**Background**

We supply pool equipment to a large manufacturer, which reviews our terms every year. It needs a four-wheel suction cleaner for home pools. The owner plugs its hose into the skimmer, and the pool's own filter pump does the rest. Owners want nothing electrical in the water and nothing to steer.

**Goals**

- Cover the floor of pools up to 6 × 12 m unattended: straight runs of 3 to 4.5 m, with turns of unlike size between them.
- Travel at 6 to 10 m/min and pull 20 N, to tow the hose.
- Pass leaves, grit and debris of up to 12 mm to the pool's filter.
- Ride over square steps of up to 15 mm that lie across its path.
- Let the owner match it to a stronger or weaker pump at the poolside, without tools.

**Constraints**

- Supply: 132 L/min of water, with 6 kPa across the drive.
- Hose: the cuff of 38 mm (1½ inch) pool hose, which grips a round taper of 36 to 38 mm. The hose must never twist.
- Size: at most 320 mm wide, 380 mm long and 250 mm high. Mass: at most 3.5 kg without hose.
- Lifting: 60 N upward at the place where it is held.
- Duty: 6 hours a day, 150 days a season, for three seasons.
- Environment: chlorinated water, sand and full sun.
- Volume: 60,000 a year, unchanged for several years. Use common pieces wherever something repeats. Dealers must be able to open it with a screwdriver.
- We run moulding, machining, sheet-metal and assembly shops, and buy castings, rubber, springs, extrusions, bearings, fasteners and printed parts from regular suppliers.

**Design reasoning**

**What the water can give**

The supply carries 6 kPa × 2.2 L/s = 13 W. At 8.7 m/min, a pull of 20 N takes 2.9 W, so the drive may lose three quarters of it.

Grip is harder than power. A 2.8 kg head of average density 1.2 weighs only 4.6 N under water. With a friction of 0.7, a pull of 20 N needs 29 N on the tyres. The other 24 N must come from suction under the body. An enclosed area of about 200 × 130 mm needs 0.9 kPa for that, so the cleaner needs skirts that follow the floor.

The duty is 2,700 hours. Everything runs flooded, without grease or seals.

**Four large wheels in a short body**

The tyres are 197 mm across. One behind the other, they would need a wheelbase over 197 mm and a length over 394 mm, past the limit of 380. So the rear wheels stand inboard of the front ones and overlap them in side view. The wheelbase drops to 137.5 mm.

This also makes the rear drive simple. On each side one short shaft, with a pinion at each end, links the front wheel's ring gear to the rear one. All four wheels drive and share one hub. Each front tyre has one hump, 6.5 mm higher than its fins, for climbing.

**A turbine that lets debris through**

Fixed blades that fill a round chamber see the same pressure on both sides of the shaft and give no torque. A bladed wheel with wide gaps would pass debris, but leak.

I use six hinged vanes instead. The front wall lies 46.5 mm from the shaft and the rear wall 41 mm. Water opens the vanes at the front to 46.3 mm; at the rear they fold to 33 mm. On vanes 44.4 mm wide, 6 kPa then gives 0.006 N/mm² × 44.4 mm × (46.3² − 33²) mm² / 2 = 140 N·mm, or 0.14 N·m. I count on 0.13 N·m at about 400 rpm, both to be tested.

**From turbine to tyre**

The ratio is 24/10 × 120/10 = 28.8. It turns 403 rpm into 14 rpm, or 8.7 m/min, and 0.13 N·m into 3.7 N·m. That is 38 N at the treads before losses, so 20 N needs an efficiency of 53%.

At twice the rated torque, with one front pinion carrying everything, the tooth force is 0.62 N·m / 6.25 mm = 100 N. Over 12.5 mm of tooth that makes about 26 MPa, against some 130 MPa at break for glass-filled PBT; its fatigue in water must still be checked. The gears are acetal, which runs wet. Each wheel turns on two open ball bearings with acetal races, 20 mm apart on a hexagon stub.

**Turning without a brain**

A cam lets the cleaner turn three times a round. Stopping the left wheels would be the simplest way. Reversing them turns the cleaner 2.3 times as fast for the same cam angle, and this decides it: with stopped wheels the longest turn would cut the run after it from 3.4 m to about 2.6 m, under the brief's 3 m.

So each hub has a 90-tooth sun gear inside its 120-tooth ring. When a roller drops into a notch 5.4 mm deep, a slide carries the left shaft aft. Its pinion moves 6.5 mm, from ring to sun, and both left wheels run back. The notch floors span 10, 15 and 20 degrees, for turns of about 130, 220 and 315 degrees, with runs of 3.4 to 3.8 m between them.

The cam needs a reduction of 581 to 1. Three stages would need 75-tooth gears with a pitch radius of 47 mm, but the floor lies 44 mm under the shaft. Six like gears of 26 and 9 teeth fit, alternately on the main shaft and on one pin.

Two springs of 1.1 mm wire press the roller on the cam, with 2.17 N/mm each. That gives 69 N forward and about 46 N in reverse. Lifting the slide out of a notch takes about 1 N·m at the cam. On the last 9-tooth pinion, 6 mm wide, that makes some 33 MPa; whether wet acetal lasts under it must be worked out.

**Skirts that sink and climb**

Four two-part flaps hang in front and four behind, at 50 mm pitch. The upper flaps are polypropylene. The lower ones are acetal, heavier than water, so the skirt sinks to the floor. The front ones are skis with a 40 degree ramp and a roller 1 mm ahead of the nose. The outer rear ones are cut short in the tyres' track, where a full sole would strike the fins.

**Throat, outlet and hose**

The water enters through a separate throat with a mouth of 35 × 17 mm, at about 3.7 m/s. That speed takes ½ × 1000 × 3.7² Pa = 6.8 kPa. If the buyer's 6 kPa includes the throat, its mouth must be wider; this is to be asked. It snaps in, and two pinched tabs release it, so the owner can fit one with another mouth. At the top, a tapered cone turns freely in the outlet, held by a flange below its lip and by a washer and a snapped ring above. There are no cables.

**Pieces and processes**

At 60,000 a year the plastic pieces are injection moulded, with about 0.6 degrees of draft and walls mostly of 2 to 3 mm. Body and shroud meet at the axles' height, so gears go in from above. Slides in the mould core the body's bearing seats from each side. The body is ABS; shroud, cover, handle and arms are ASA, for the sun; the tyres are TPU.

The main shaft and the gears' pins are quarter-inch 316 bar; the drive shafts are moulded. The main shaft stands still, so its load doesn't rotate. Badge and washer are die-cut, and the springs coiled. Wheel bearings, inserts, screws and the skirt rollers' pins are bought.

**Lifting**

With 60 N at the grip, handle and cover lever about their front edges. The two screws in the handle carry about 37 N each, and the two long M4 screws into the body about 44 N each. Over an insert 5 mm across and 8 mm long that is 0.35 MPa, and in the handle's thread about 0.7 MPa; ABS and ASA shear at over 20 MPa.

**Assembly and service**

Rear arms, with their wheels, go on the body first. Then come the turbine, the drive gears with their pins and right shaft, and the steering gears, which lie on saddles until their pin and the main shaft are pushed through. Slide and left shaft follow from the side. Shroud, cover with handle, throat, skirts and front wheels close the job. A dealer removes three M4 screws to reach the gears, and levers out a clip to free a front wheel.

**Check against the brief**

- Size: met, at 287 mm over the wheel clips, 341 mm over a hump and 221 mm high.
- Mass: met by estimate, at 2.8 kg; to be weighed.
- Runs and turns: met by calculation. Slip, and how fully they cover a floor of 6 × 12 m, are to be tested.
- Speed and pull: 8.7 m/min and 20 N, to be tested at 132 L/min and 6 kPa. The 0.9 kPa of suction for grip must first be worked out from the gaps round skirts and side plates.
- Debris of 12 mm: the throat's narrow side is 17 mm and the cone's bore 31 mm. The way in under the skirts and through the moving vanes is to be tested.
- Steps of 15 mm: to be tested. The skis are shaped for 18 mm; a higher step stops the cleaner.
- Matching to the pump without tools: missed. The throat changes by hand, but only the medium one is designed, and the model still lacks the others; those for weaker and stronger pumps must follow before release. Their mouths must be worked out from those pumps' flows, and the smaller one must still pass debris of 12 mm.
- Hose: met for the cuff, with a 36 to 38.4 mm taper. The swivel turns endlessly; its friction among sand is to be tested.
- Lifting at 60 N: met by calculation for screws and inserts; the cover's cheeks are to be tested.
- No electricity, screwdriver service: met.
- Common pieces: met for wheel hubs, rear arms, steering gears and skirt brackets; missed for the rear lower flaps, which are of four kinds. Symmetric flaps would serve both sides, but leave wider gaps beside the tyres or in the middle, which cost suction and so grip; the buyer must agree to four kinds before their moulds are made.
- Three seasons in chlorine, sand and sun: to be tested. They bring some 340,000 notches, and acetal ages in chlorine.
- Yearly terms: not costed.

These weak spots stay open. The springs hold reverse with 46 N where peak torque asks for an estimated 44; stiffer ones are needed, with steering teeth to match. Creep in the slide slowly draws the left pinion out of its ring gear; a stiffer slide or a higher cam rim must make up for it. The side plates clear the floor by 10.5 mm, so a raised object that passes just inside a front tyre can catch them; their edges must be raised. The short rear flaps leave a gap of about 5 mm over the floor, which the suction sum must include. The shroud is only 1.3 mm thick round its two rear screw bosses, and must be thickened there.

design.py (build123d, millimetres) builds the pieces and their assembly, and ends with product, the parts list, where each made piece names the folder of its shop programs. Its other words: bodies: what moves as one, the first standing still; joins: how the copies of a body hold; joints: a tree, each at 0 in the pose drawn; stops: copies that meet at the end of a range; loops: pins that close a linkage; couples: gears, screws, belts and cables; followers: pushed along until they touch; rolls: how it runs on the floor; springs: their two ends; order: each copy with the way it comes from, and how far; show: about six seconds of the product at work; along: threaded on before the wire is fixed; wobbles: wheels off centre; yearly: how many are made in a year; spec: the ratings, loads, sizes and flows of such a product; turn: leaves its place by turning; drives: what moves each axis. Part 1 of 3:

FILE: design.py
"""Four-wheel suction pool cleaner. It travels toward -y, so its own left side is +x.

Body, shroud, cover, handle and throat are drawn about the middle of the front axle; what turns is drawn along its own z.
"""
import functools
import math

from build123d import *


DRAFT, WALL = 0.6, 2.6  # of the mouldings
LEAN = math.tan(math.radians(DRAFT))
PRESS = 0.03  # interference a side; whatever is pressed is also shut in, keyed or knurled
ARC = "arc"  # marks a point of an outline that lies on an arc

# Gearing: 28.8 to 1 from the turbine to the wheels, and 581 to 1 to the cam. With all play taken up, each contact ratio is over 1.15
MODULE, PRESSURE_ANGLE, PINION_SHIFT, TOOTH_PLAY, TOOTH_NOSE = 1.25, 20, 0.4, 0.12, 1.5
DRIVE_PINION, IDLER_TEETH, LARGE_TEETH = 10, 23, 24  # teeth from the turbine to the front shaft
SHAFT_PINION, RING_TEETH, SUN_TEETH, SPLINE_TEETH = 10, 120, 90, 8  # teeth in the wheels and on the shafts
STEER_PINION, STEER_TEETH, STEER_STAGES = 9, 26, 6  # teeth of the steering reduction
# Tooth forms, in modules: profile shift, height over and depth under the shifted pitch circle
PINION, SPUR, SPLINE = (PINION_SHIFT, 0.9, 1.3), (0, 1.1, 1.3), (PINION_SHIFT, 0.72, 1.15)
RING, SUN = (PINION_SHIFT, 1.15, 1.12), (-PINION_SHIFT, 1.1, 1.2)

# Axes, fore and aft of the front axle
TYRE_R = 98.5
MESH_R = MODULE * (RING_TEETH - SHAFT_PINION) / 2
DRIVE_Y, TRANSFER_Y, WHEELBASE = -MESH_R, MESH_R, 2 * MESH_R
TURBINE_Y = 10.5
IDLER_2_Y = DRIVE_Y + MODULE * (LARGE_TEETH + IDLER_TEETH) / 2
IDLER_1_Y = IDLER_2_Y + MODULE * IDLER_TEETH
STEER_Y = TURBINE_Y - MODULE * ((STEER_PINION + STEER_TEETH) / 2 + PINION_SHIFT)
SWIVEL_Y = -13

# Wheels, measured along the axle from the tyre's face on the open side
FRONT_WHEEL_X, REAR_WHEEL_X = 109.5, 75.5
TYRE_W, TREAD_R, TYRE_WALL, FINS = 28, 86.7, 2.4, 80
TYRE_STRETCH, TYRE_KEYS = 0.8, 6  # on the radius, and pairs of keys that straddle the rim's ribs
HUMP_R, HUMP_AT = 105, -22.5  # the front tyres' climbing hump stands aft
RIM_R, RIM_RIBS, RIM_START, DISC_IN, DISC_OUT = 79.2, 48, 2, 22.9, 25.4  # ribbed rim and disc
BOSS_R, BOSS_END, KEYS, KEY_W = 16.8, 29.7, 3, 6  # boss, and the notches that key the hubcap
BEARING_R, BEARING_W, BEARING_SEATS, BEARING_BALLS = 14, 9, (0.5, 20.5), 16
STUB_AF, STUB_END, STUB_BORE_R, STUB_NOSE = 12.6, 28.3, 4.1, 2.5  # hexagon axle
BUSH_L, BUSH_FLANGE, BUSH_FLANGE_R, BUSH_BORE_R, CLIP_R = 9, 1.1, 5.4, 3, 13  # axle bush and clip
SPOKES, SPOKE_R, CAP_TOP, CAP_WALL, CAP_DOME_R = 5, 72, 33.4, 2, 600  # hubcap

# Lower body
BODY_X, SIDE_WALL, SIDE_TOP = 104, 2.8, 14
NOSE_Y, LIP_Z, FLOOR_Z, SLOPE_Y = -88.3, -5.3, -46.5, -43
SIDE_X, FLOOR_TOP = BODY_X - SIDE_WALL, FLOOR_Z + WALL
SLOTS, SLOT_PITCH, SLOT_W, SLOT_TOP, GRILLE_END = 36, 5.6, 2.9, -6.8, (-68, -27.7)
NOSE_MIDDLE = [(NOSE_Y + 1.3, LIP_Z), (-80.5, -19.1, ARC), (-67.5, -26.5)]  # floor of the grille's blind slots
BACK_Y, BAY_X, BAY_Y = 37, 79, 52  # bay of the rear wheels
RAMP_Y, RAMP_END_Z, INLET_X, INLET_Y, INLET_Z = 16, -72, 22, 13, -52  # suction ramp and inlet
TONGUE_X, TONGUE_Y, TONGUE_Z = 26.6, 5.7, -54.1  # tongues that hold the throat
LATCH_T, LATCH_CATCH, LATCH_Y = 1.6, 0.7, (-5, 0, 9.5)  # the throat's latches: free end, end of the barb, and root
CHAMBER_X, RETURN_R, FLOW_R, CHAMBER_RIM, NECK_R = 23.1, 41, 46.5, 7, 8.1  # turbine chamber
THROAT_TOP = -RETURN_R - 0.5
TUNNEL_X, TUNNEL_R, TUNNEL_BORE_R, TUNNEL_STEP = -60.4, 16.6, 14.2, 0.8  # tunnel of the right drive shaft
CRADLE_X, CRADLE_R, CHANNEL_X, PEG_X = -37.6, 5.6, -63, -70  # cradles of shaft and pins
POCKET_X, STEER_RIB_X, STEER_RIB_W, SHAFT_BOSS_X = 80, 71.4, 3, 108  # slide's pocket, and seats of steering pin and main shaft
PEG_R, PEG_CATCH_Z = 2.1, -7.7  # the retainer's split peg
LUG_X, LUG_Y, LUG_Z, LUG_SCREW = 92, 95, 17.5, (89.5, 12)  # lugs of the rear arms
FRONT_SCREW, REAR_SCREW, INSERT_R, INSERT_L, INSERT_BOSS_R = (0, -48), (30, 31.5), 2.5, 8, 5  # the three body screws

# Rear arms
ARM_RIM_X, ARM_R, ARM_Z = REAR_WHEEL_X + 1, 73, LUG_Z + 2.7
ARM_FRONT_Y, SPINE_BEND_Y, SPINE_END = BAY_Y + 0.4, LUG_Y + 5, (WHEELBASE + 30, 86)

# Turbine and drive
SHAFT_R, PIN_L, PIN_END_X, BAR_CHAMFER = 3.175, 40, -64.2, 0.5  # quarter-inch shaft and pins
STEER_PIN_X, STEER_PIN_L, KNURL_L = 25, 55, 8.5
PILOT_R, PILOT_L, SHOULDER_BREAK = 2.25, SHAFT_BOSS_X - SIDE_X, 0.2  # the main shaft's turned end
BORE_R, BORE_LEAD, MAIN_SHAFT_L = SHAFT_R + 0.1, 0.6, SHAFT_BOSS_X - PIN_END_X
TURBINE_X, HUB_BORE_D, VANES, SOCKET_AT, SOCKET_R = 22.2, 6.5, 6, 17.5, 3.2
VANE_R, VANE_SWEEP, VANE_T = 23.6, 86, 2
VANE_FOLD, VANE_SET = 65, 35  # degrees from open at the front wall to folded, and to where the vanes clear the rear wall
GEAR_X, GEAR_W, LARGE_HUB_X, SPLINE_WEB = -37, 10, -59.8, (-37.8, -35.3)  # drive gears
JOURNAL_R, JOURNAL_PLAY, SHAFT_BORE_R, PINION_L, PINION_END = 6.5, 0.1, 2.7, 17.5, 16  # moulded shafts
SHAFT_END_X, TRANSFER_X = FRONT_WHEEL_X + PINION_END, (FRONT_WHEEL_X + REAR_WHEEL_X) / 2
PINION_X, RIGHT_SPLINE_X = SHAFT_END_X - PINION_L, LARGE_HUB_X - 0.4
LEFT_SPLINE_X, BALL_X = GEAR_X + GEAR_W + 1, -31  # where the left shaft swings
LATTICE_X, LATTICE_PITCH, LATTICE_CELLS = -8, 14, 6  # its ribs
DRIVE_BEARING_W, DRIVE_BEARING_X = 20, (-63, -83.3)  # their width, and the shoulders that they stop on
COLLAR_R, COLLAR_X = 8.5, DRIVE_BEARING_X[1] - DRIVE_BEARING_W - 0.4  # of the right shaft
TRANSFER_R, TRANSFER_HALF = 8.1, PINION_X - TRANSFER_X  # journal of the transfer shafts, at its thin end
SLEEVE_R, SLEEVE_SEAT_X, SLEEVE_NOSE_R, SLEEVE_NOSE_X = 11.5, BAY_X + WALL, 10.1, 77.5  # their bearing

# Steering: turns of about 130, 220 and 315 degrees for each round of the cam, with straight runs of 3.4 to 3.8 m between them
STACK_X, STACK_PITCH, STACK_STEP, DISC_W = 29.3, 14, 7, 6  # reduction gears
STACK_L, HUB_ENDS = STACK_PITCH - 0.3, (GEAR_X - 0.2, STACK_X + STACK_STEP - 0.3)
SADDLE_Y, SADDLE_REACH, SADDLE_GAP = 7.8, 8, 0.5  # saddles that bear gears and cam until their shafts are in
CAM_R, CAM_X, CAM_W, CAM_HUB_R = 36, 83, 7, 6.2
CAM_LANDS, CAM_IN, CAM_OUT, CAM_LEAD = (10, 15, 20), 3, 16, 12.5  # degrees of each notch's floor and flanks, and to the next notch
STROKE, ROLLER_R, ROLLER_PIN_R, ROLLER_X, ROLLER_W = 5.1, 6, 4, 80.4, 10.4
ROLLER_Y = TURBINE_Y - CAM_R - ROLLER_R + LEAN * CAM_W / 2
# The springs take up the play of cam, roller and slide on their shafts, and these stand so. The cam's rim is higher by all of it, to keep the left pinion in its ring gear
CAM_PLAY, ROLLER_PLAY, SLIDE_PLAY = 0.08, 0.1, 0.11  # a side
CAM_LIFT, ROLLER_AT = CAM_PLAY + ROLLER_PLAY + SLIDE_PLAY, ROLLER_Y - ROLLER_PLAY - SLIDE_PLAY
SLIDE_R, SLIDE_X, SLIDE_BEARING_X, SLIDE_LAND, TAIL_Z = 11, 98, 92, 5, 6.5
SLIDE_FACE_X, SLIDE_BACK_X = BODY_X + 0.8, ROLLER_X + ROLLER_W + 0.4
SPRING_D, SPRING_WIRE, SPRING_COILS, SPRING_FREE, SPRING_FITTED, SPRING_X, SPRING_Z = 9, 1.1, 12, 36, 20, 86, 19
EAR_Y, EAR_Z, GUIDE_W, GUIDE_T, GUIDE_L = (-42, -34.6), SPRING_Z + SPRING_D / 2 + 0.2, 5.8, 2.8, 28  # ears, and the blades that guide the springs
SEAT_Y = EAR_Y[0] - SPRING_FITTED
SEAT_RAMP = ((SPRING_X + SPRING_D / 2 + 0.5, SEAT_Y), (BODY_X, EAR_Y[0] + STROKE - SPRING_FREE - 0.2))  # it squeezes the springs as the slide goes in
SLIDE_BOX_Z, SLIDE_BOX_Y, SLIDE_BOX_R = EAR_Z + 0.3 + WALL, EAR_Y[1] + STROKE + 0.3, SLIDE_R + 3.5

# Shroud and top cover
SHROUD_X, SHROUD_DRAFT, SKIN_Y, SKIN_DROP, SKIN_WALL = 108.7, 1.9, 89.2, 9, 2.5
SADDLE_Z, SADDLE_X, HORN_X, HORN_Z = 73.5, 62, 105.3, 87
SEAM = ((0, -72, 300), (36, -69.8, 25), (57, -54, 20), (85, -53.8, 100), (115, -58.5))  # corners of the cover's front edge, with their radii
SEAM_GAP, SEAM_Z, STEP = 0.5, 55, SKIN_WALL + 0.2
COVER_BACK, COVER_PEG, SHELF_Y = 48.5, (88, 0), (18, 38)
CHEEK_FROM, WINDOW_X, HORN_BACK = 17, 39, 60
CREST_X, CREST_Y, CREST_T = 76, (5, 17), 0.8  # the raised land on each side of the saddle
BADGE, BADGE_R, BADGE_T, BADGE_AT, BADGE_TILT = 19.6, 1, 0.8, (-62.8, 55), 62
WELL_X, WELL_FRONT, WELL_FLOOR, ROOF_Z = 42, -55, 27, 46  # well under the handle, and the turbine's cover in it
BOSS_ROOM_R, BOSS_SKIN = INSERT_BOSS_R + 0.5, 1.3  # the shroud's reliefs over the body's rear bosses, and the wall behind them
FRONT_SEAT_Z, REAR_SEAT_Z, SHELF_T = 45, 75, 3.2  # under the body screws' heads
SCREWS = ((*FRONT_SCREW, FRONT_SEAT_Z), (*REAR_SCREW, REAR_SEAT_Z - SHELF_T), (-REAR_SCREW[0], REAR_SCREW[1], REAR_SEAT_Z - SHELF_T))

# Handle
LOOP = ((0, -56, 160), (52, -51, 33), (53.6, 10, 240), (47, 86, 36), (0, 90, 120))  # corners of its plan, with their radii
RIM_FRONT_Z, RIM_SLOPE, RIM_DEPTH, BAND_FROM, BAND_SLOPE = 74.2, 0.335, 5.2, -20, 0.2
# Rows of its outside and inside: drawn in at the flanks, drawn in at the grip, depth under the rim
RIM_ROWS = ((1.8, 2.6, 0), (0.8, 1.2, 0.6), (0.2, 0.4, 1.8), (0, 0, 4), (-0.5, -0.8, 32))
FUNNEL_ROWS = ((2, 3.6, -0.5), (3.3, 6, 0.5), (4.2, 8.6, 2.8), (4.8, 13, 9), (5.1, 18.6, 21), (5.9, 20.4, 75))
DECK_Z, DECK_SLOPE, DECK_BACK, EYE_R = 76.4, 0.2, 22, 25.2
GRIP_SCREW = (45.3, 54.5, 93.2)  # from below, through each cheek

# Hose swivel
CONE_R, CONE_TIP_R, CONE_TOP = 19.7, 18, 102.7
OUTLET_R, OUTLET_TOP, WASHER_D, WASHER_BORE_D, WASHER_T, RING_H = 22.2, 58, 48, 40, 1.5, 6
RING_Z, CONE_FLANGE = OUTLET_TOP + WASHER_T + 0.1, OUTLET_TOP - SKIN_WALL - 0.15
CONE_FOOT, BEAD_Z = CONE_FLANGE - WALL, RING_Z + RING_H + 0.1

# Skirts
SKIRT_PITCH, FLAP_X, KNUCKLE_X = 50, 24.6, 12.7
NARROW_FLAP_X = 20.5  # the inner rear flaps fold up between the rear wheels
HINGE_Y, BEAD_R, FLAP_L, FLAP_T, FLAP_HANG = 22.5, 2.3, 31, 2.4, 28
HINGE_Z = FLOOR_Z - BEAD_R - 0.4
KNEE_R, KNEE_BAR_R, KNEE_Y = 4.4, 2.2, HINGE_Y + FLAP_L * math.sin(math.radians(FLAP_HANG))
KNEE_H = TYRE_R + HINGE_Z - FLAP_L * math.cos(math.radians(FLAP_HANG))
KNEE_MOUTH, KNEE_RISE, KNEE_FALL = -38, 38, 23  # degrees: the way the knuckle opens, and how far the lower flap tips up and down
KNEE_PLAY = 0.18  # a side, so that sand can't jam the knuckle
FLAP_GIVE = 4  # degrees that the upper flap gives inward
REAR_STOPS = ((37, 68), (90, 46))  # place of each rib under the body, and the angle at which it stops a rear flap short of the tyre
CURL_Y, CURL_R, CHEEK_X = -28, 12.5, 10
CURL = (CURL_Y, CURL_R - KNEE_H)
BLADE_ROOT, BLADE_BEND = ((0.6, -4), (-1.7, -2.8)), ((-10.6, -17.1), (-12, -14.9))  # on the lower flap's two faces
TAIL_FROM = REAR_WHEEL_X + 2 - 1.5 * SKIRT_PITCH  # the outer rear flaps trail only beside their tyres
SKI_ANGLE, SKI_L, SKI_NOSE_R, SKI_RECESS = 40, 15.5, 9, 0.6  # ramp and nose of the front flaps
SKIRT_ROLLER_R, SKIRT_ROLLER_PROUD = 5.5, 1
HOOK_X, HOOK_W, HOOK_T, HOOK_BARB, RAIL_Y = 17.5, 5, 1.6, 0.75, (-5.1, -3.1)  # brackets
RAIL_H, TENON_X, TENON_T, PAD_X = 8.5, 9, 2.2, 40
HOOK_PLACES = [side * SKIRT_PITCH + way * HOOK_X for side in (1, -1) for way in (1, -1)]
BRACKET_TOP = FLOOR_Z - HINGE_Z
CATCH_Z = BRACKET_TOP + WALL + 0.1

# Screws and pins
FRONT_SCREW_L, REAR_SCREW_L, ARM_SCREW_D, ARM_SCREW_L, GRIP_SCREW_D, GRIP_SCREW_L = 45, 75, 4.2, 13, 2.9, 9.5
AXLE_R, AXLE_L = 1.5, 24  # of the skirt rollers


def polar(r, degrees, centre=(0, 0)):
    return centre[0] + r * math.cos(math.radians(degrees)), centre[1] + r * math.sin(math.radians(degrees))


def outline(points, plane=Plane.XY):
    """A closed sketch. (u, v) is a corner, (u, v, radius) a rounded one, and (u, v, ARC) lies on an arc between its neighbours."""
    ring = [*points, points[0]]
    with BuildSketch(plane) as sketch:
        with BuildLine():
            for k, (a, b) in enumerate(zip(ring, ring[1:])):
                if ARC in b:
                    ThreePointArc(a[:2], b[:2], ring[k + 2][:2])
                elif ARC not in a:
                    Line(a[:2], b[:2])
        make_face()
        for corner in points:
            if len(corner) == 3 and ARC not in corner:
                fillet(sketch.vertices().sort_by_distance(corner[:2])[0], corner[2])
    return sketch.sketch


def section(points):
    """A sketch of (radius, z) to revolve about z."""
    return outline(points, Plane.XZ)


def both(points, axis=0):
    """Half an outline and its mirror image, in u (axis 0) or in v (axis 1)."""
    flip = (lambda u, v, *r: (-u, v, *r)) if axis == 0 else (lambda u, v, *r: (u, -v, *r))
    return [*points, *(flip(*p) for p in reversed(points) if p[axis])]


def box(u0, u1, v0, v1, radius=0):
    return outline([(u, v, radius) if radius else (u, v) for u, v in ((u0, v0), (u1, v0), (u1, v1), (u0, v1))])


def drafted(sketch, wide, narrow, taper=DRAFT):
    """The sketch at z = wide, drawn in by the draft on its way to z = narrow."""
    way = math.copysign(1, narrow - wide)
    prism = Solid.extrude(sketch.face().translate((0, 0, wide)), (0, 0, narrow - wide))
    sides = [face for face in prism.faces() if abs(face.normal_at().Z) < 0.5]
    return prism.draft(sides, Plane((0, 0, wide), z_dir=(0, 0, way)), taper)


def peg(r, wide, narrow, at=(0, 0), taper=DRAFT):
    """A round boss or core pin of radius r at z = wide."""
    length = abs(narrow - wide)
    return Solid.make_cone(r, r - length * math.tan(math.radians(taper)), length, Plane((*at, wide), (1, 0, 0), (0, 0, narrow - wide)))


def rod(r, z0, z1, at=(0, 0)):
    return Solid.make_cylinder(r, z1 - z0, Plane((*at, z0)))


def lead_in(r, face, way, at=(0, 0)):
    """The countersink of a bore of radius r, whose mouth is at z = face and which runs that way."""
    return peg(r + BORE_LEAD, face, face + way * (BORE_LEAD + 0.3), at, 45)


def sideways(solid):
    """What was drawn in (y, z) along x, stood in the body."""
    return solid.moved(Plane.YZ.location)


def across(points, x0, x1, toward=0, at=0, lean=LEAN):
    """A (y, z) outline from x0 to x1 at height z = at; its ends lean in upward (toward 1) or downward (-1)."""
    x0, x1 = sorted((x0, x1))
    bar = Solid.extrude(outline(points, Plane.YZ.offset(x0 - 5)).face(), (x1 - x0 + 10, 0, 0))
    for x, inward in ((x0, 1), (x1, -1)):
        bar = bar.split(Plane((x, 0, at), z_dir=(inward, 0, -toward * lean)))
    return bar


def lengthwise(points, y0, y1):
    """An (x, z) outline from y0 to y1."""
    return Solid.extrude(outline(points, Plane.XZ.offset(-y0)).face(), (0, y1 - y0, 0))


def around(solid, count):
    return [solid.rotate(Axis.Z, 360 * k / count) for k in range(count)]


def twin(solid):
    """A feature and its mirror image on the other side of the cleaner."""
    return [solid, solid.mirror(Plane.YZ)]


# Gears

def tip_r(teeth, form):
    shift, height, _ = form
    return MODULE * (teeth / 2 + shift + height)


def tooth_outline(teeth, form, grow, rounded=False):
    """Involute teeth, one on the x axis, grown all round by grow. Under the base circle they are relieved, or their roots fully rounded. A ring gear is drawn by its opening."""
    (shift, height, depth), pressure, pitch_r = form, math.radians(PRESSURE_ANGLE), MODULE * teeth / 2
    base_r, tip = pitch_r * math.cos(pressure), tip_r(teeth, form) + grow
    root = tip - MODULE * (height + depth)
    thickness = MODULE * (math.pi / 2 + 2 * shift * math.tan(pressure)) + (TOOTH_PLAY if form == RING else -TOOTH_PLAY)
    foot = max(root, base_r + 0.02)

    def flank(r, middle, side):
        roll = math.acos(min(base_r / r, 1))
        half = thickness / (2 * pitch_r) + grow / base_r + math.tan(pressure) - pressure - math.tan(roll) + roll - 0.1 / r * (r < foot)
        return polar(r, middle + side * math.degrees(half))

    edges = []
    for k in range(teeth):
        middle, following = 360 * k / teeth, 360 * (k + 1) / teeth
        for side in (-1, 1):
            low, mid, high = (flank(r, middle, side) for r in (foot, (foot + tip) / 2, tip))
            edges.append(Edge.make_line(low, high) if teeth > 60 else Edge.make_three_point_arc(low, mid, high))
            if root < foot and not rounded:
                edges.append(Edge.make_line(flank(root, middle, side), low))
        edges.append(Edge.make_line(flank(tip, middle, -1), flank(tip, middle, 1)))
        if rounded:
            edges.append(Edge.make_three_point_arc(flank(foot, middle, 1), polar(root, (middle + following) / 2), flank(foot, following, -1)))
        else:
            edges.append(Edge.make_line(flank(root, middle, 1), flank(root, following, -1)))
    return Wire(edges)


def toothed(teeth, wide, narrow, form=PINION, grow=0, lean=LEAN, nose=0, rounded=False):
    """A toothed solid from z = wide to z = narrow. Over the length of its nose the teeth taper, so that they find their gaps."""
    if not lean:
        return Solid.extrude(Face(tooth_outline(teeth, form, grow, rounded).translate((0, 0, wide))), (0, 0, narrow - wide))
    (shift, height, depth), shoulder = form, narrow - math.copysign(nose, narrow - wide)
    thin = grow - lean * abs(shoulder - wide)
    rows = [(wide, form, grow), (shoulder, form, thin), *([(narrow, (shift, height - 0.5, depth - 0.3), thin - 0.45)] if nose else [])]
    return Solid.make_loft([tooth_outline(teeth, shape, g, rounded).translate((0, 0, z)) for z, shape, g in rows], ruled=True)


def gear_recess(inner, outer, face, floor):
    """The hollow between a gear's hub and rim."""
    with BuildPart() as recess:
        revolve(section([(inner, face), (outer, face), (outer - 0.15, floor), (inner + 0.15, floor)]), Axis.Z)
    return recess.part


def gear_bore(width):
    """Cored from both faces, each with a lead-in."""
    return [tool for face, way in ((0, 1), (width, -1)) for tool in (peg(BORE_R + 0.05, face, width / 2), lead_in(BORE_R + 0.05, face, way))]


def make_small_drive_gear():
    rim = MODULE * IDLER_TEETH / 2 - 3.6
    with BuildPart() as gear:
        add(toothed(IDLER_TEETH, 0, GEAR_W, SPUR))
        for face, floor in ((0, (GEAR_W - WALL) / 2), (GEAR_W, (GEAR_W + WALL) / 2)):
            add(gear_recess(5.6, rim, face, floor), mode=Mode.SUBTRACT)
        add(gear_bore(GEAR_W), mode=Mode.SUBTRACT)
    return gear.part


def make_large_drive_gear():
    face, hub_r, mouth = GEAR_X + GEAR_W, 8.8, tip_r(SPLINE_TEETH, SPLINE) + 0.5
    with BuildPart() as gear:
        add(toothed(LARGE_TEETH, GEAR_X, face, SPUR))
        add(gear_recess(9, MODULE * LARGE_TEETH / 2 - 3.6, face, GEAR_X + WALL), mode=Mode.SUBTRACT)
        add(peg(hub_r, GEAR_X, LARGE_HUB_X))
        add(toothed(SPLINE_TEETH, LARGE_HUB_X, SPLINE_WEB[0], SPLINE, grow=0.08), mode=Mode.SUBTRACT)
        # The left shaft's socket is loose enough to let it swing. Both sockets are countersunk
        add(toothed(SPLINE_TEETH, face, SPLINE_WEB[1], SPLINE, grow=0.3), mode=Mode.SUBTRACT)
        add([peg(mouth, face, face - 1.2, taper=68), peg(mouth, LARGE_HUB_X, LARGE_HUB_X + 3, taper=45)], mode=Mode.SUBTRACT)
    return gear.part


def make_reduction_gear():
    # The last two carry the cam's torque, so both sets of teeth have fully rounded roots
    with BuildPart() as gear:
        add(toothed(STEER_TEETH, 0, DISC_W, SPUR, lean=0, rounded=True))
        add(gear_recess(6, 12.6, 0, DISC_W - WALL), mode=Mode.SUBTRACT)
        add(toothed(STEER_PINION, DISC_W, STACK_L, lean=0, rounded=True))
        add(gear_bore(STACK_L), mode=Mode.SUBTRACT)
    return gear.part


def meshed(turn, teeth, mate, way):
    """The turn of a gear of mate teeth that lies toward way from one of teeth, which stands at turn."""
    return (way + 180 - (0.5 - (way - turn) * teeth / 360) * 360 / mate) % (360 / mate)


IDLER_2_TURN = meshed(0, LARGE_TEETH, IDLER_TEETH, 0)
IDLER_1_TURN = meshed(IDLER_2_TURN, IDLER_TEETH, IDLER_TEETH, 0)
TURBINE_TURN = meshed(IDLER_1_TURN, IDLER_TEETH, DRIVE_PINION, 0)
STACK = []  # x, y and turn of each reduction gear
for stage in range(STEER_STAGES):
    on_pin = stage % 2 == 0
    STACK.append((STACK_X + STACK_PITCH * (stage // 2) + STACK_STEP * (stage % 2), STEER_Y if on_pin else TURBINE_Y,
                  meshed(STACK[-1][2] if STACK else TURBINE_TURN, STEER_PINION, STEER_TEETH, 180 if on_pin else 0)))


def make_cam():
    """Three notches of unlike length, so that the turns differ. The roller drops in at once; the way out flattens as the springs stiffen."""
    hub_x, high, low, rim = STACK[-1][0] + DISC_W + 0.2, CAM_R + CAM_LIFT, CAM_R - STROKE, []
    for k, land in enumerate(CAM_LANDS):
        start = 180 - STACK[-1][2] + CAM_LEAD + 360 * k / len(CAM_LANDS)
        rim += [polar(high, start), polar(low, start + CAM_IN), (*polar(low, start + CAM_IN + land / 2), ARC), polar(low, start + CAM_IN + land),
                (*polar(low + 0.6 * (high - low), start + CAM_IN + land + CAM_OUT / 2), ARC), polar(high, start + CAM_IN + land + CAM_OUT), (*polar(high, start + 80), ARC)]
    with BuildPart() as cam:
        add(drafted(outline(rim), CAM_X + CAM_W, CAM_X))
        add(drafted(offset(outline(rim), -WALL, kind=Kind.INTERSECTION, mode=Mode.PRIVATE), CAM_X, CAM_X + CAM_W - WALL, 2), mode=Mode.SUBTRACT)
        add(peg(9.4, CAM_X + CAM_W - 1, hub_x))
        add(peg(CAM_HUB_R, CAM_X + CAM_W, SIDE_X - 0.4))
        add(toothed(STEER_PINION, hub_x, hub_x + STACK_L - DISC_W, grow=0.12, rounded=True), mode=Mode.SUBTRACT)
        add(peg(4.7, hub_x, CAM_X + CAM_W - WALL, taper=1), mode=Mode.SUBTRACT)
        add([peg(BORE_R + 0.13, SIDE_X, CAM_X), lead_in(BORE_R, CAM_X + CAM_W - WALL, 1)], mode=Mode.SUBTRACT)
    return cam.part


# Turbine

def turbine_arm():
    """One arm with its keyhole socket; the lips stop the vane open and folded."""
    centre, outer = (SOCKET_AT, 0), SOCKET_R + 2.1

    def lip(r, angle, side):
        return polar(r, angle + side * math.degrees(math.asin((VANE_T / 2 + 0.05) / r)), centre)

    neck = SOCKET_AT - math.sqrt(outer ** 2 - 1.5 ** 2)
    return outline([(6, -1.1), (neck, -1.5, 2), (*polar(outer, -90, centre), ARC), lip(outer, 0, -1), lip(SOCKET_R, 0, -1), (*polar(SOCKET_R, 200, centre), ARC),
                    lip(SOCKET_R, VANE_FOLD, 1), lip(outer, VANE_FOLD, 1), (*polar(outer, 110, centre), ARC), (neck, 1.5, 2), (6, 1.1)])


def make_turbine_hub(cored=False):
    """The bore is cored small and drilled true."""
    right, left = HUB_ENDS
    with BuildPart() as hub:
        for side, end, teeth in ((-1, right, DRIVE_PINION), (1, left, STEER_PINION)):
            shoulder = side * (CHAMBER_X + 1.5)
            add(peg(NECK_R + 0.1, 0, shoulder))
            add(around(drafted(turbine_arm(), 0, side * TURBINE_X), VANES))
            add(toothed(teeth, shoulder, end))
        add([peg(HUB_BORE_D / 2 - 0.03, end, 0) for end in (right, left)] if cored else rod(HUB_BORE_D / 2, right, left), mode=Mode.SUBTRACT)
        add(lead_in(HUB_BORE_D / 2, right, 1), mode=Mode.SUBTRACT)
    return hub.part


def make_vane():
    neck, half = SOCKET_R + 2.3, VANE_T / 2
    radius = VANE_R - neck
    centre = (neck, radius)
    arc = [(-90 + VANE_SWEEP * f) for f in (0, 0.5, 1)]
    with BuildSketch() as blade:
        add(outline([(0, -half), polar(radius + half, arc[0], centre), (*polar(radius + half, arc[1], centre), ARC), polar(radius + half, arc[2], centre),
                     polar(radius - half, arc[2], centre), (*polar(radius - half, arc[1], centre), ARC), polar(radius - half, arc[0], centre), (0, half)]))
        with Locations(polar(radius, arc[2], centre)):
            Circle(1.9)
        SlotOverall(2 * SOCKET_R - 0.3, 2 * SOCKET_R - 0.8, rotation=90)
    with BuildPart() as vane:
        add([drafted(blade.sketch, 0, side * TURBINE_X) for side in (1, -1)])
        add([peg(1.3, side * TURBINE_X, 0) for side in (1, -1)], mode=Mode.SUBTRACT)  # cores the bead
    return vane.part


def make_bar(length):
    """Quarter-inch stainless bar."""
    with BuildPart() as bar:
        Cylinder(SHAFT_R, length, align=(Align.CENTER, Align.CENTER, Align.MIN))
        chamfer(bar.edges().filter_by(GeomType.CIRCLE), BAR_CHAMFER)
    return bar.part


def make_main_shaft():
    """Its turned end finds the bores, and is pressed into the left wall up to the shoulder."""
    shoulder, lead = MAIN_SHAFT_L - PILOT_L, BAR_CHAMFER
    with BuildPart() as shaft:
        revolve(section([(0, 0), (SHAFT_R - lead, 0), (SHAFT_R, lead), (SHAFT_R, shoulder - SHOULDER_BREAK), (SHAFT_R - SHOULDER_BREAK, shoulder), (PILOT_R, shoulder),
                         (PILOT_R, MAIN_SHAFT_L - lead), (PILOT_R - lead, MAIN_SHAFT_L), (0, MAIN_SHAFT_L)]), Axis.Z)
    return shaft.part


def make_gear_pin():
    return make_bar(PIN_L)


def make_steering_pin():
    # It bottoms in a blind hole. Its outer end is knurled, bites into the body's rib, and stands out for pliers; the knurl is drawn plain
    return make_bar(STEER_PIN_L)


def make_shaft_retainer():
    """Its three pairs of blades stand in the channels, behind the ends of shaft and pins. Its split peg snaps into the body, and the square tab points aft."""
    x0, x1, top = 2 * PEG_X - PIN_END_X + 0.3, PIN_END_X - 0.3, WALL
    front, back = IDLER_2_Y - CRADLE_R, TURBINE_Y + CRADLE_R
    with BuildPart() as split_peg:
        revolve(section([(0, 0), (PEG_R, 0), (PEG_R, PEG_CATCH_Z + 0.05), (PEG_R + 0.55, PEG_CATCH_Z - 0.2), (PEG_R + 0.55, PEG_CATCH_Z - 0.7), (PEG_R - 0.3, PEG_CATCH_Z - 2.8), (0, PEG_CATCH_Z - 2.8)]), Axis.Z)
        extrude(box(-1.4, 1.4, -4, 4), 3 - PEG_CATCH_Z, dir=(0, 0, -1), mode=Mode.INTERSECT)
        extrude(outline([(0, 0.7), (-3, 0.8), (-3, -0.8), (0, -0.7), (3, -0.8), (3, 0.8)], Plane.XY.offset(PEG_CATCH_Z - 3)), 2.6 - PEG_CATCH_Z, dir=(0, 0, 1), mode=Mode.SUBTRACT)
    with BuildPart() as retainer:
        extrude(outline([(x0, front, 1.5), (x1, front, 1.5), (x1, back), (PEG_X + 2.5, back), (PEG_X + 2.5, back + 4), (PEG_X - 2.5, back + 4), (PEG_X - 2.5, back), (x0, back)]), top)
        for y in (TURBINE_Y, IDLER_1_Y, IDLER_2_Y):
            for x in (x0, x1 - WALL):
                add(across([(y - 3.2, 0), (y, -3, ARC), (y + 3.2, 0)], x, x + WALL, -1))
        add(split_peg.part.translate((PEG_X, 0, 0)))
    return retainer.part


# Drive shafts and their bearings


def shaft_pinion(start, end):
    return toothed(SHAFT_PINION, start, end, grow=0.1, nose=TOOTH_NOSE)


def shaft_spline(start, end):
    return toothed(SPLINE_TEETH, start, end, SPLINE, grow=-0.04, nose=TOOTH_NOSE)


def right_journal_r(x):
    return JOURNAL_R + LEAN * (RIGHT_SPLINE_X - x)


def make_right_drive_shaft():
    """It goes in from outside, through both bearings, until its collar meets the outer one."""
    ends = (SPLINE_WEB[0] - 0.2, -SHAFT_END_X)
    with BuildPart() as shaft:
        add([shaft_pinion(-PINION_X, -SHAFT_END_X), peg(COLLAR_R, COLLAR_X, -PINION_X)])
        add([peg(right_journal_r(COLLAR_X), COLLAR_X, RIGHT_SPLINE_X), shaft_spline(RIGHT_SPLINE_X, ends[0])])
        add([peg(SHAFT_BORE_R, end, DRIVE_BEARING_X[1]) for end in ends], mode=Mode.SUBTRACT)
    return shaft.part


def left_shaft_ends():
    """Where each set of teeth begins and ends, and how deep that end is cored."""
    return (LEFT_SPLINE_X, SPLINE_WEB[1] + 0.3, LATTICE_X - 2), (PINION_X, SHAFT_END_X, LATTICE_X + LATTICE_PITCH * LATTICE_CELLS + 2)


def make_left_drive_shaft():
    """Its collar keeps the slide in its pocket."""
    with BuildPart() as shaft:
        add([rod(JOURNAL_R, LEFT_SPLINE_X, PINION_X), peg(COLLAR_R, PINION_X, SLIDE_FACE_X + 0.5)])
        for teeth, (start, end, depth) in zip((shaft_spline, shaft_pinion), left_shaft_ends()):
            add(teeth(start, end))
            add(peg(SHAFT_BORE_R, end, depth), mode=Mode.SUBTRACT)
        # Crossed ribs on a middle web
        cells = [outline([(x - 5, 0), (x, -3), (x + 5, 0), (x, 3)]) for x in (LATTICE_X + LATTICE_PITCH * (k + 0.5) for k in range(LATTICE_CELLS))]
        for k in range(LATTICE_CELLS + 1):
            x = LATTICE_X + LATTICE_PITCH * k
            cells += [outline([(x - 5 * (k > 0), side * 4.7), (x + 5 * (k < LATTICE_CELLS), side * 4.7), (x, side * 1.6)]) for side in (1, -1)]
        flat = Plane((0, 0, 0), (0, 0, 1), (0, 1, 0)).location
        add([drafted(cell, side * (JOURNAL_R + 0.1), side * 1.2, 1).moved(flat) for cell in cells for side in (1, -1)], mode=Mode.SUBTRACT)
    return shaft.part


def transfer_r(x):
    return TRANSFER_R + LEAN * (x - TRANSFER_X + TRANSFER_HALF)


def make_transfer_shaft():
    """Its journal is thicker than its pinions, and tapers inward, so that it goes in from outside."""
    end = SHAFT_END_X - TRANSFER_X
    with BuildPart() as shaft:
        add(peg(transfer_r(PINION_X), TRANSFER_HALF, -TRANSFER_HALF))
        for side in (1, -1):
            add(shaft_pinion(side * TRANSFER_HALF, side * end))
            add(peg(SHAFT_BORE_R + 0.5, side * end, 0), mode=Mode.SUBTRACT)
    return shaft.part


def tunnel_r(x, inner):
    return TUNNEL_BORE_R - LEAN * (x + BODY_X) - TUNNEL_STEP * inner


def make_drive_bearing(inner):
    """A cored bush, with its wide end at z = 0. Outside it has the taper of its seat, and inside that of the shaft, which bears along all of it."""
    width, wide = DRIVE_BEARING_W, DRIVE_BEARING_X[not inner] - DRIVE_BEARING_W
    radius, bore = tunnel_r(wide, inner) + PRESS, right_journal_r(wide) + JOURNAL_PLAY
    with BuildPart() as bush:
        add(peg(radius, 0, width))
        chamfer(bush.edges().filter_by(GeomType.CIRCLE).sort_by(Axis.Z)[-1], 0.3)
        for face, floor in ((0, (width - WALL) / 2), (width, (width + WALL) / 2)):
            add(gear_recess(bore + 1.9, radius - 2.1, face, floor), mode=Mode.SUBTRACT)
        add([peg(bore, 0, width), lead_in(bore, 0, 1)], mode=Mode.SUBTRACT)
    return bush.part


def make_inner_drive_bearing():
    return make_drive_bearing(True)


def make_outer_drive_bearing():
    return make_drive_bearing(False)


def sleeve_r(x):
    return SLEEVE_R - LEAN * (BODY_X - x)


def make_transfer_bearing():
    """One sleeve from pinion to pinion. It is pressed through the arm onto a shoulder in the lug, and so is the arm's pilot too."""
    bore = transfer_r(BODY_X) + JOURNAL_PLAY
    with BuildPart() as sleeve:
        add(peg(SLEEVE_R + PRESS, BODY_X, SLEEVE_SEAT_X))
        chamfer(sleeve.edges().filter_by(GeomType.CIRCLE).sort_by(Axis.Z)[0], 0.4)
        add(peg(SLEEVE_NOSE_R, SLEEVE_SEAT_X, SLEEVE_NOSE_X))
        add([peg(bore, BODY_X, SLEEVE_NOSE_X), lead_in(bore, BODY_X, -1)], mode=Mode.SUBTRACT)
    return sleeve.part


# Steering slide


def slide_plate():
    return outline(both([(DRIVE_Y - SLIDE_R, 0), (*polar(SLIDE_R, 135, (DRIVE_Y, 0)), ARC), (DRIVE_Y, SLIDE_R), (EAR_Y[0], SLIDE_R), (EAR_Y[0], EAR_Z), (EAR_Y[1], EAR_Z),
                         (EAR_Y[1], TAIL_Z), (ROLLER_Y + 5.2, TAIL_Z, 3)], 1))


def spring_guide(side):
    """The blade that a spring is threaded on; it runs on through a slot in the seat."""
    root = Plane((EAR_Y[0] + 1, side * SPRING_Z, SPRING_X), (0, 1, 0), (-1, 0, 0))
    return drafted(box(-GUIDE_T / 2, GUIDE_T / 2, -GUIDE_W / 2, GUIDE_W / 2), 0, GUIDE_L + 1).moved(root.location)


def make_steering_slide():
    skin, foot, bore = 2.2, SPRING_X - SPRING_D / 2 - 0.5, JOURNAL_R + SLIDE_PLAY
    hollow = outline(both([(DRIVE_Y + 9.6, 0), (*polar(9.6, 30, (DRIVE_Y, 0)), ARC), (DRIVE_Y + 5, 8.6), (EAR_Y[0] - 1, 8.6, 1)], 1))
    cells = [(ROLLER_Y, 0), *((sum(EAR_Y) / 2, k * TAIL_Z) for k in (-1, 0, 1))]
    with BuildPart() as slide:
        add([drafted(slide_plate(), SLIDE_X, face) for face in (SLIDE_FACE_X, SLIDE_BACK_X)])
        add(drafted(hollow, SLIDE_FACE_X, SLIDE_BACK_X + WALL), mode=Mode.SUBTRACT)
        # Between ears and roller it is cored by small cells only, so that it hardly creeps under the springs
        add([peg(2.2, SLIDE_FACE_X, SLIDE_BACK_X + WALL, at) for at in cells], mode=Mode.SUBTRACT)
        for side in (1, -1):
            add([drafted(box(*EAR_Y, *sorted((side * SLIDE_R, side * EAR_Z))), SLIDE_X, foot), spring_guide(side)])
            add(drafted(box(EAR_Y[0] + skin, EAR_Y[1] - skin, *sorted((side * (SLIDE_R + skin), side * (EAR_Z - skin)))), SLIDE_FACE_X, foot + WALL), mode=Mode.SUBTRACT)
        add([peg(SLIDE_R - 0.4, SLIDE_BACK_X, POCKET_X + 0.3, (DRIVE_Y, 0)), peg(ROLLER_PIN_R, SLIDE_BACK_X, ROLLER_X, (ROLLER_Y, 0))])
        add(peg(1.3, SLIDE_BACK_X + WALL, ROLLER_X + WALL, (ROLLER_Y, 0)), mode=Mode.SUBTRACT)
        # The bearing has a straight land and flares both ways from it, so that the shaft can swing
        add(rod(bore, POCKET_X, SLIDE_FACE_X, (DRIVE_Y, 0)), mode=Mode.SUBTRACT)
        for face, land in ((SLIDE_FACE_X, SLIDE_BEARING_X + SLIDE_LAND / 2), (POCKET_X, SLIDE_BEARING_X - SLIDE_LAND / 2)):
            add(peg(bore + abs(face - land) * math.tan(math.radians(3)), face, land, (DRIVE_Y, 0), 3), mode=Mode.SUBTRACT)
    return slide.part


def make_slide_roller():
    """Its chamfer leads it onto the cam."""
    with BuildPart() as roller:
        add([peg(ROLLER_R, ROLLER_W / 2, face) for face in (0, ROLLER_W)])
        ends = roller.edges().filter_by(GeomType.CIRCLE).sort_by(Axis.Z)
        chamfer([ends[0], ends[-1]], 0.6)
        add([peg(ROLLER_PIN_R + ROLLER_PLAY, face, ROLLER_W / 2) for face in (0, ROLLER_W)], mode=Mode.SUBTRACT)
    return roller.part


def make_slide_spring():
    # The room that the fitted coil takes
    with BuildPart() as spring:
        with BuildSketch():
            Circle(SPRING_D / 2)
            Circle(SPRING_D / 2 - SPRING_WIRE, mode=Mode.SUBTRACT)
        extrude(amount=SPRING_FITTED)
    return spring.part


# Wheels

def make_wheel_hub():
    """One hub for all four wheels: a ring gear for forward, and a sun gear that reverses the left wheel."""
    seat, inner, outer = BEARING_R - PRESS, BEARING_SEATS[0] + BEARING_W, BEARING_SEATS[1]
    rib, rim = MESH_R - 3.75, RING_TEETH * MODULE / 2 - 2
    with BuildPart() as sun:
        add(toothed(SUN_TEETH, DISC_IN, RIM_START + 1, SUN, grow=0.1))
        add(peg(MODULE * SUN_TEETH / 2 - 4.2, RIM_START, DISC_IN), mode=Mode.SUBTRACT)
    with BuildPart() as ring:
        add(toothed(RING_TEETH, RIM_START, DISC_IN, RING, grow=0.07))
        add(rod(rim - 1, RIM_START, DISC_IN), mode=Mode.SUBTRACT)
    with BuildPart() as hub:
        # Boss with two straight bearing seats, disc, rim, and the rib that the shafts' ends run on
        revolve(section([(seat, BEARING_SEATS[0] + 0.8), (seat + 0.3, BEARING_SEATS[0]), (BOSS_R - 0.5, BEARING_SEATS[0]), (BOSS_R - 0.2, DISC_IN),
                         (rib - 1.1, DISC_IN), (rib - 0.9, PINION_END + 0.5), (rib + 0.9, PINION_END + 0.5), (rib + 1.1, DISC_IN),
                         (rim, DISC_IN), (rim, RIM_START), (RIM_R - 0.25, RIM_START), (RIM_R, DISC_OUT), (21, DISC_OUT), (BOSS_R, DISC_OUT + 1.5), (BOSS_R - 0.05, BOSS_END),
                         (seat + 0.3, BOSS_END), (seat, BOSS_END - 0.8), (seat, outer), (12.55, outer), (12.4, inner), (seat, inner)]), Axis.Z)
        add(around(drafted(box(BEARING_R + 1.3, 22, -KEY_W / 2, KEY_W / 2), BOSS_END + 0.1, DISC_OUT + 0.3, 1), KEYS), mode=Mode.SUBTRACT)
        add(around(drafted(box(RIM_R - 1, TREAD_R - TYRE_WALL + TYRE_STRETCH, -1.2, 1.2), DISC_OUT, TYRE_WALL + 0.2), RIM_RIBS))
        add(ring.part, mode=Mode.SUBTRACT)
        add(sun.part)
    return hub.part


def make_tyre(hump):
    """Stretched over the rim's ribs; its lips close over their ends, and its keys carry the torque."""
    step, tip_r, inner = 360 / FINS, 1, TREAD_R - TYRE_WALL
    fin = outline([(inner + 1, -1.5), (TYRE_R - tip_r, -tip_r), (TYRE_R, 0, ARC), (TYRE_R - tip_r, tip_r), (inner + 1, 1.5)])
    with BuildPart() as tyre:
        with BuildSketch():
            Circle(TREAD_R)
            with PolarLocations(0, FINS, step / 2):
                add(fin)
        extrude(amount=TYRE_W)
        revolve(section([(RIM_R + 0.1, 0), (TREAD_R + 0.4, 0), (TYRE_R + 0.2, 2, 2.5), (TYRE_R + 0.2, TYRE_W - 1.2, 2.5), (TREAD_R + 0.4, TYRE_W), (RIM_R + 0.1, TYRE_W),
                         (RIM_R + 0.1, TYRE_W - TYRE_WALL), (inner, TYRE_W - TYRE_WALL), (inner, TYRE_WALL), (RIM_R + 0.1, TYRE_WALL)]), Axis.Z, mode=Mode.INTERSECT)
        with BuildSketch(Plane.XY.offset(TYRE_WALL - 0.5)), PolarLocations(inner - 1.4, TYRE_KEYS), Locations((0, 2.3), (0, -2.3)):
            Rectangle(4, 2)
        extrude(amount=TYRE_W - 2 * TYRE_WALL + 1)
        if hump:
            foot, half = TYRE_R - 3, 5.1
            extrude(outline([(foot, -half), (HUMP_R - half, -half), (HUMP_R, 0, ARC), (HUMP_R - half, half), (foot, half), (foot, half - 2.1), (HUMP_R - half, half - 2.1),
                             (HUMP_R - 2.1, 0, ARC), (HUMP_R - half, 2.1 - half), (foot, 2.1 - half)], Plane.XY.offset(7)), TYRE_W - 8.5)
    return tyre.part


def make_front_tyre():
    return make_tyre(True)


def make_rear_tyre():
    return make_tyre(False)


def star(inset):
    step, points = 360 / SPOKES, []
    for k in range(SPOKES):
        tip = polar(SPOKE_R - inset, k * step)
        points += [(*polar(12.5 - inset, k * step - 90, tip), 4 - inset), (*polar(12.5 - inset, k * step + 90, tip), 4 - inset), (*polar(31 - 1.4 * inset, (k + 0.5) * step), 7 + inset)]
    return outline(points)


def cap_form(depth):
    """The domed star, depth under its surface."""
    with BuildPart() as form:
        add(drafted(star(depth), DISC_OUT, CAP_TOP + 1, 12))
        with Locations((0, 0, CAP_TOP - CAP_DOME_R)):
            Sphere(CAP_DOME_R - depth, rotation=(0, 90, 0), mode=Mode.INTERSECT)
    return form.part


def make_hubcap():
    seat = BOSS_END + 0.1
    with BuildPart() as cap:
        add(cap_form(0))
        add(cap_form(CAP_WALL), mode=Mode.SUBTRACT)
        revolve(section([(10, seat), (BOSS_R - 0.08, seat), (BOSS_R - PRESS, DISC_OUT + 1.6), (BOSS_R + 1.7, DISC_OUT + 1.6), (BOSS_R + 1.9, CAP_TOP - 1), (10, CAP_TOP - 1)]), Axis.Z)
        add(around(drafted(box(BEARING_R + 1.5, BOSS_R + 1, 0.1 - KEY_W / 2, KEY_W / 2 - 0.1), seat + 0.1, DISC_OUT + 1.6, 1), KEYS))
        # Seat of the clip, a ring round it, and the slot to lever the clip out
        revolve(section([(0, seat - 1), (10.5, seat - 1), (10.5, seat + 1.5), (13.3, seat + 1.5), (13.8, CAP_TOP + 1), (0, CAP_TOP + 1)]), Axis.Z, mode=Mode.SUBTRACT)
        revolve(section([(22.7, CAP_TOP), (23.6, CAP_TOP - 1.1), (24.2, CAP_TOP - 1.1), (25.1, CAP_TOP)]), Axis.Z, mode=Mode.SUBTRACT)
        add(lengthwise([(12, seat + 1.5), (14, seat + 1.5), (22, CAP_TOP + 0.2), (12, CAP_TOP + 0.2)], -2.5, 2.5), mode=Mode.SUBTRACT)
    return cap.part


def hexagon(across_flats):
    with BuildSketch() as shape:
        RegularPolygon(across_flats / 2, 6, major_radius=False)
    return shape.sketch


def make_bearing_outer():
    """Open conveyor bearing, acetal races, 28 x 9."""
    with BuildPart() as ring:
        revolve(section([(12, 0), (BEARING_R, 0), (BEARING_R, BEARING_W), (12, BEARING_W), (12, BEARING_W / 2 + 1.2), (12.5, BEARING_W / 2, ARC), (12, BEARING_W / 2 - 1.2)]), Axis.Z)
    return ring.part


def make_bearing_inner():
    # Its inner race, with a countersunk 1/2 inch hexagon bore, and its stainless balls drawn on it
    with BuildPart() as ring:
        add(rod(9.5, 0, BEARING_W))
        extrude(hexagon(12.7), BEARING_W, mode=Mode.SUBTRACT)
        add([peg(7.5, face, face + way * 1.2, taper=45) for face, way in ((0, 1), (BEARING_W, -1))], mode=Mode.SUBTRACT)
        with Locations((0, 0, BEARING_W / 2)), PolarLocations(10.7, BEARING_BALLS):
            Sphere(1.7)
    return ring.part


def axle_stub(root, tip):
    # For a 1/2 inch hexagon bearing, whose race its tapered nose turns into line; two corners are trimmed, so that shaft and pin go in beside it
    shoulder = tip - math.copysign(STUB_NOSE, tip - root)
    with BuildPart() as stub:
        with BuildSketch(Plane.XY.offset(root)):
            add(hexagon(STUB_AF))
        extrude(amount=shoulder - root)
        add(drafted(hexagon(STUB_AF), shoulder, tip, 18))
        with Locations((0, 0, root)):
            Box(13, 20, 2 * abs(tip - root), mode=Mode.INTERSECT)
    return stub.part


def make_axle_bush():
    foot = STUB_END + BUSH_FLANGE - BUSH_L
    with BuildPart() as bush:
        add(peg(STUB_BORE_R - 0.05, STUB_END, foot))
        add(rod(BUSH_FLANGE_R, STUB_END, STUB_END + BUSH_FLANGE))
        add(peg(BUSH_BORE_R + LEAN * BUSH_L, STUB_END + BUSH_FLANGE, foot), mode=Mode.SUBTRACT)
    return bush.part

def make_wheel_clip():
    """Its split stem snaps in behind the axle bush, and levers out over a 60 degree ramp; the collar keeps the bearing, and the head the hubcap."""
    barb, collar, head = STUB_END + BUSH_FLANGE - BUSH_L - 0.15, BOSS_END, BOSS_END + 1.8
    stem = BUSH_BORE_R - 0.1
    with BuildPart() as clip:
        revolve(section([(0, barb - 3), (stem - 0.6, barb - 3), (stem + 0.55, barb - 0.6), (stem + 0.55, barb - 0.2), (stem, barb + 0.1), (stem, collar), (9.2, collar + 0.08), (9.2, head),
                         (CLIP_R, head + 0.06), (CLIP_R, head + 0.9), (7, head + 1.9, ARC), (0.01, head + 2.3), (0, head + 2.3)]), Axis.Z)
        add([Solid.make_box(10, 3, collar - barb + 3, Plane((-5, y, barb - 4))) for y in (2.2, -5.2)], mode=Mode.SUBTRACT)
        extrude(outline([(0.9, 0), (1, 4), (-1, 4), (-0.9, 0), (-1, -4), (1, -4)], Plane.XY.offset(barb - 4)), collar - barb + 3, mode=Mode.SUBTRACT)
    return clip.part


# Rear arms


def arm_shell(wall):
    """The dish over the rear wheel's gears, and the spine that reaches forward over the body's lug."""
    with BuildPart() as dish:
        revolve(section([(0, ARM_RIM_X), (ARM_R - wall, ARM_RIM_X), (ARM_R - 0.4 - wall, ARM_RIM_X + 3.4 - wall), (42, ARM_RIM_X + 6.6 - wall, ARC), (10, ARM_RIM_X + 8 - wall), (0, ARM_RIM_X + 8 - wall)]), Axis.Z)
    with BuildPart() as spine:
        front = ARM_FRONT_Y - 3 * bool(wall)
        add(drafted(outline(both([(front, ARM_Z - wall), (SPINE_BEND_Y, ARM_Z - wall), (SPINE_END[0] - wall, 15 - wall, 7 - wall)], 1)), BAY_X - 4 * bool(wall), BODY_X + 1))
        add(lengthwise([(40, 70), (180, 70), (180, SPINE_END[1] - 3 - wall), (SPINE_END[0], SPINE_END[1] - wall), (SPINE_BEND_Y, BODY_X - wall, 20), (40, BODY_X - wall)], -30, 30), mode=Mode.INTERSECT)
    with BuildPart() as shell:
        add(dish.part.translate((WHEELBASE, 0, 0)))
        add(drafted(box(LUG_Y + 0.6 + wall, 220, -80, 80), ARM_RIM_X - 1, BODY_X), mode=Mode.INTERSECT)
        add(spine.part)
    return shell.part


def arm_hollow():
    hub, seat = (WHEELBASE, 0), LUG_X + 0.2
    with BuildPart() as hollow:
        add(arm_shell(2.3))
        add(peg(SLEEVE_R + WALL, BODY_X, seat, (TRANSFER_Y, 0)), mode=Mode.SUBTRACT)
        add([peg(6.5, BODY_X, LUG_X - 0.1, (LUG_SCREW[0], side * LUG_SCREW[1])) for side in (1, -1)], mode=Mode.SUBTRACT)
        add(peg(8.6, BODY_X, REAR_WHEEL_X - BEARING_SEATS[0] + 0.2, hub), mode=Mode.SUBTRACT)
        add(drafted(box(WHEELBASE - 1, WHEELBASE + 1, -ARM_Z, ARM_Z), BODY_X, ARM_RIM_X + 3), mode=Mode.SUBTRACT)
        add(drafted(box(LUG_Y + 12, WHEELBASE, -1, 1), BODY_X, ARM_RIM_X + 3), mode=Mode.SUBTRACT)
    return hollow.part


def make_rear_arm():
    """Symmetric about its middle plane, so that one piece serves both sides."""
    hub, shoulder, tip = (WHEELBASE, 0), REAR_WHEEL_X - BEARING_SEATS[0] + 0.2, REAR_WHEEL_X - STUB_END
    with BuildPart() as arm:
        add(arm_shell(0))
        add(arm_hollow(), mode=Mode.SUBTRACT)
        add(peg(8.6 - LEAN * (BODY_X - ARM_RIM_X), ARM_RIM_X, shoulder, hub))
        add(axle_stub(shoulder, tip).translate((*hub, 0)))
        add(peg(STUB_BORE_R, tip, 90.5, hub), mode=Mode.SUBTRACT)
        add([peg(SLEEVE_R, BODY_X, LUG_X, (TRANSFER_Y, 0)), lead_in(SLEEVE_R, BODY_X, -1, (TRANSFER_Y, 0))], mode=Mode.SUBTRACT)
        for side in (1, -1):
            screw = (LUG_SCREW[0], side * LUG_SCREW[1])
            add([peg(4.4, BODY_X, LUG_X + WALL, screw), rod(2.25, LUG_X - 1, LUG_X + WALL, screw)], mode=Mode.SUBTRACT)
    return arm.part


# Lower body


def ramp(drop):
    """The floor between the skirts, which rises from both sides to the inlet."""
    edge = SIDE_X + 0.2
    return lengthwise(both([(TONGUE_X, TONGUE_Z - drop), (edge, RAMP_END_Z - drop), (edge + 10, RAMP_END_Z - drop), (edge + 10, 0)]), -20, 20)


def tub_hollow():
    back = BACK_Y - WALL
    with BuildPart() as trough:
        add(drafted(box(-SIDE_X + 0.5, SIDE_X - 0.5, -INLET_Y, INLET_Y), FLOOR_TOP, RAMP_END_Z - 1))
        add(ramp(0), mode=Mode.INTERSECT)
    with BuildPart() as hollow:
        add(across([(NOSE_Y + WALL, 0), (NOSE_Y + WALL, LIP_Z), (-79.6, -18.2, ARC), (-66.9, -25.3), (SLOPE_Y + 0.9, FLOOR_TOP), (back - 0.5, FLOOR_TOP), (back, 0)], -SIDE_X, SIDE_X, -1))
        add(twin(drafted(box(BAY_X + WALL, SIDE_X, 20, BAY_Y - WALL), 0, FLOOR_TOP)))
        add(trough.part)
    return hollow.part


def chamber_hollow():
    """The turbine stands nearer to the rear wall, where the vanes fold, than to the front, where the water rises."""
    centre = (TURBINE_Y, 0)
    mouth = (-INLET_Y, -math.sqrt(FLOW_R ** 2 - (TURBINE_Y + INLET_Y) ** 2))
    return across([polar(RETURN_R, 0, centre), (*polar(RETURN_R, -45, centre), ARC), polar(RETURN_R, -90, centre), mouth, (*polar(FLOW_R, 205, centre), ARC), polar(FLOW_R, 180, centre),
                   (TURBINE_Y - FLOW_R - 0.1, CHAMBER_RIM + 1), (TURBINE_Y + RETURN_R + 0.1, CHAMBER_RIM + 1)], -CHAMBER_X, CHAMBER_X, -1, CHAMBER_RIM)


def grille_slots():
    first = -SLOT_PITCH * (SLOTS - 1) / 2
    slot = drafted(box(-SLOT_W / 2, SLOT_W / 2, NOSE_Y - 3, DRIVE_Y), GRILLE_END[1] - 1, SLOT_TOP)
    return [slot.translate((first + SLOT_PITCH * k, 0, 0)) for k in range(SLOTS)]


def underside_pockets():
    """Inlet, the slits beside the throat's tongues, slots for the skirt brackets, and what cores the floor from below."""
    under = FLOOR_Z - 1
    with BuildPart() as beside_chamber:
        add(drafted(box(-CHAMBER_X, CHAMBER_X, SLOPE_Y + 0.6, -RAMP_Y - 0.1), under, -WALL))
        add(sideways(rod(FLOW_R + WALL, -30, 30, (TURBINE_Y, 0))), mode=Mode.SUBTRACT)
        add(drafted(box(-CHAMBER_X, CHAMBER_X, RAMP_Y + 0.1, BACK_Y + 1), under, -25) - sideways(rod(RETURN_R + WALL, -30, 30, (TURBINE_Y, 0))))
        add([drafted(box(-30, 30, y - 1.5, y + 1.5), -20, FLOOR_Z) for y in (HINGE_Y, -HINGE_Y)], mode=Mode.SUBTRACT)
    pockets = [*beside_chamber.solids(), drafted(box(-TONGUE_X, TONGUE_X, -INLET_Y - 0.1, INLET_Y + 0.1), TONGUE_Z - 4, INLET_Z),
               drafted(box(-INLET_X, INLET_X, -INLET_Y, INLET_Y), INLET_Z, -38), drafted(box(-SIDE_X + 3, CRADLE_X - WALL, IDLER_2_Y - 2.9, IDLER_2_Y + 2.9), under, -6),
               drafted(box(CHAMBER_X + 1.6, TONGUE_X + 0.6, STEER_Y - 2.6, STEER_Y + 2.6), TONGUE_Z - 4, -30)]
    for side in (1, -1):
        pockets.append(peg(2.8, under, -17 - WALL, (side * REAR_SCREW[0], REAR_SCREW[1])))
        pockets += twin(lengthwise([(TONGUE_X - 1, TONGUE_Z + 0.3), (48, TONGUE_Z - 4.8), (48, TONGUE_Z - 9), (TONGUE_X - 1, TONGUE_Z - 4)], side * TONGUE_Y, side * (TONGUE_Y + 1.4)))
        y0, y1 = sorted((side * (HINGE_Y + RAIL_Y[0] - 0.55), side * (HINGE_Y + RAIL_Y[1] + 0.05)))
        pockets += [Solid.make_box(HOOK_W + 0.4, y1 - y0, WALL + 1, Plane((x - HOOK_W / 2 - 0.2, y0, under))) for x in HOOK_PLACES]
        y0, y1 = sorted((side * (HINGE_Y - RAIL_Y[0] + 0.1), side * (HINGE_Y - RAIL_Y[0] - TENON_T - 0.1)))
        pockets += twin(Solid.make_box(2 * TENON_X + 0.3, y1 - y0, WALL + 1, Plane((SKIRT_PITCH - TENON_X - 0.15, y0, under))))
    return pockets
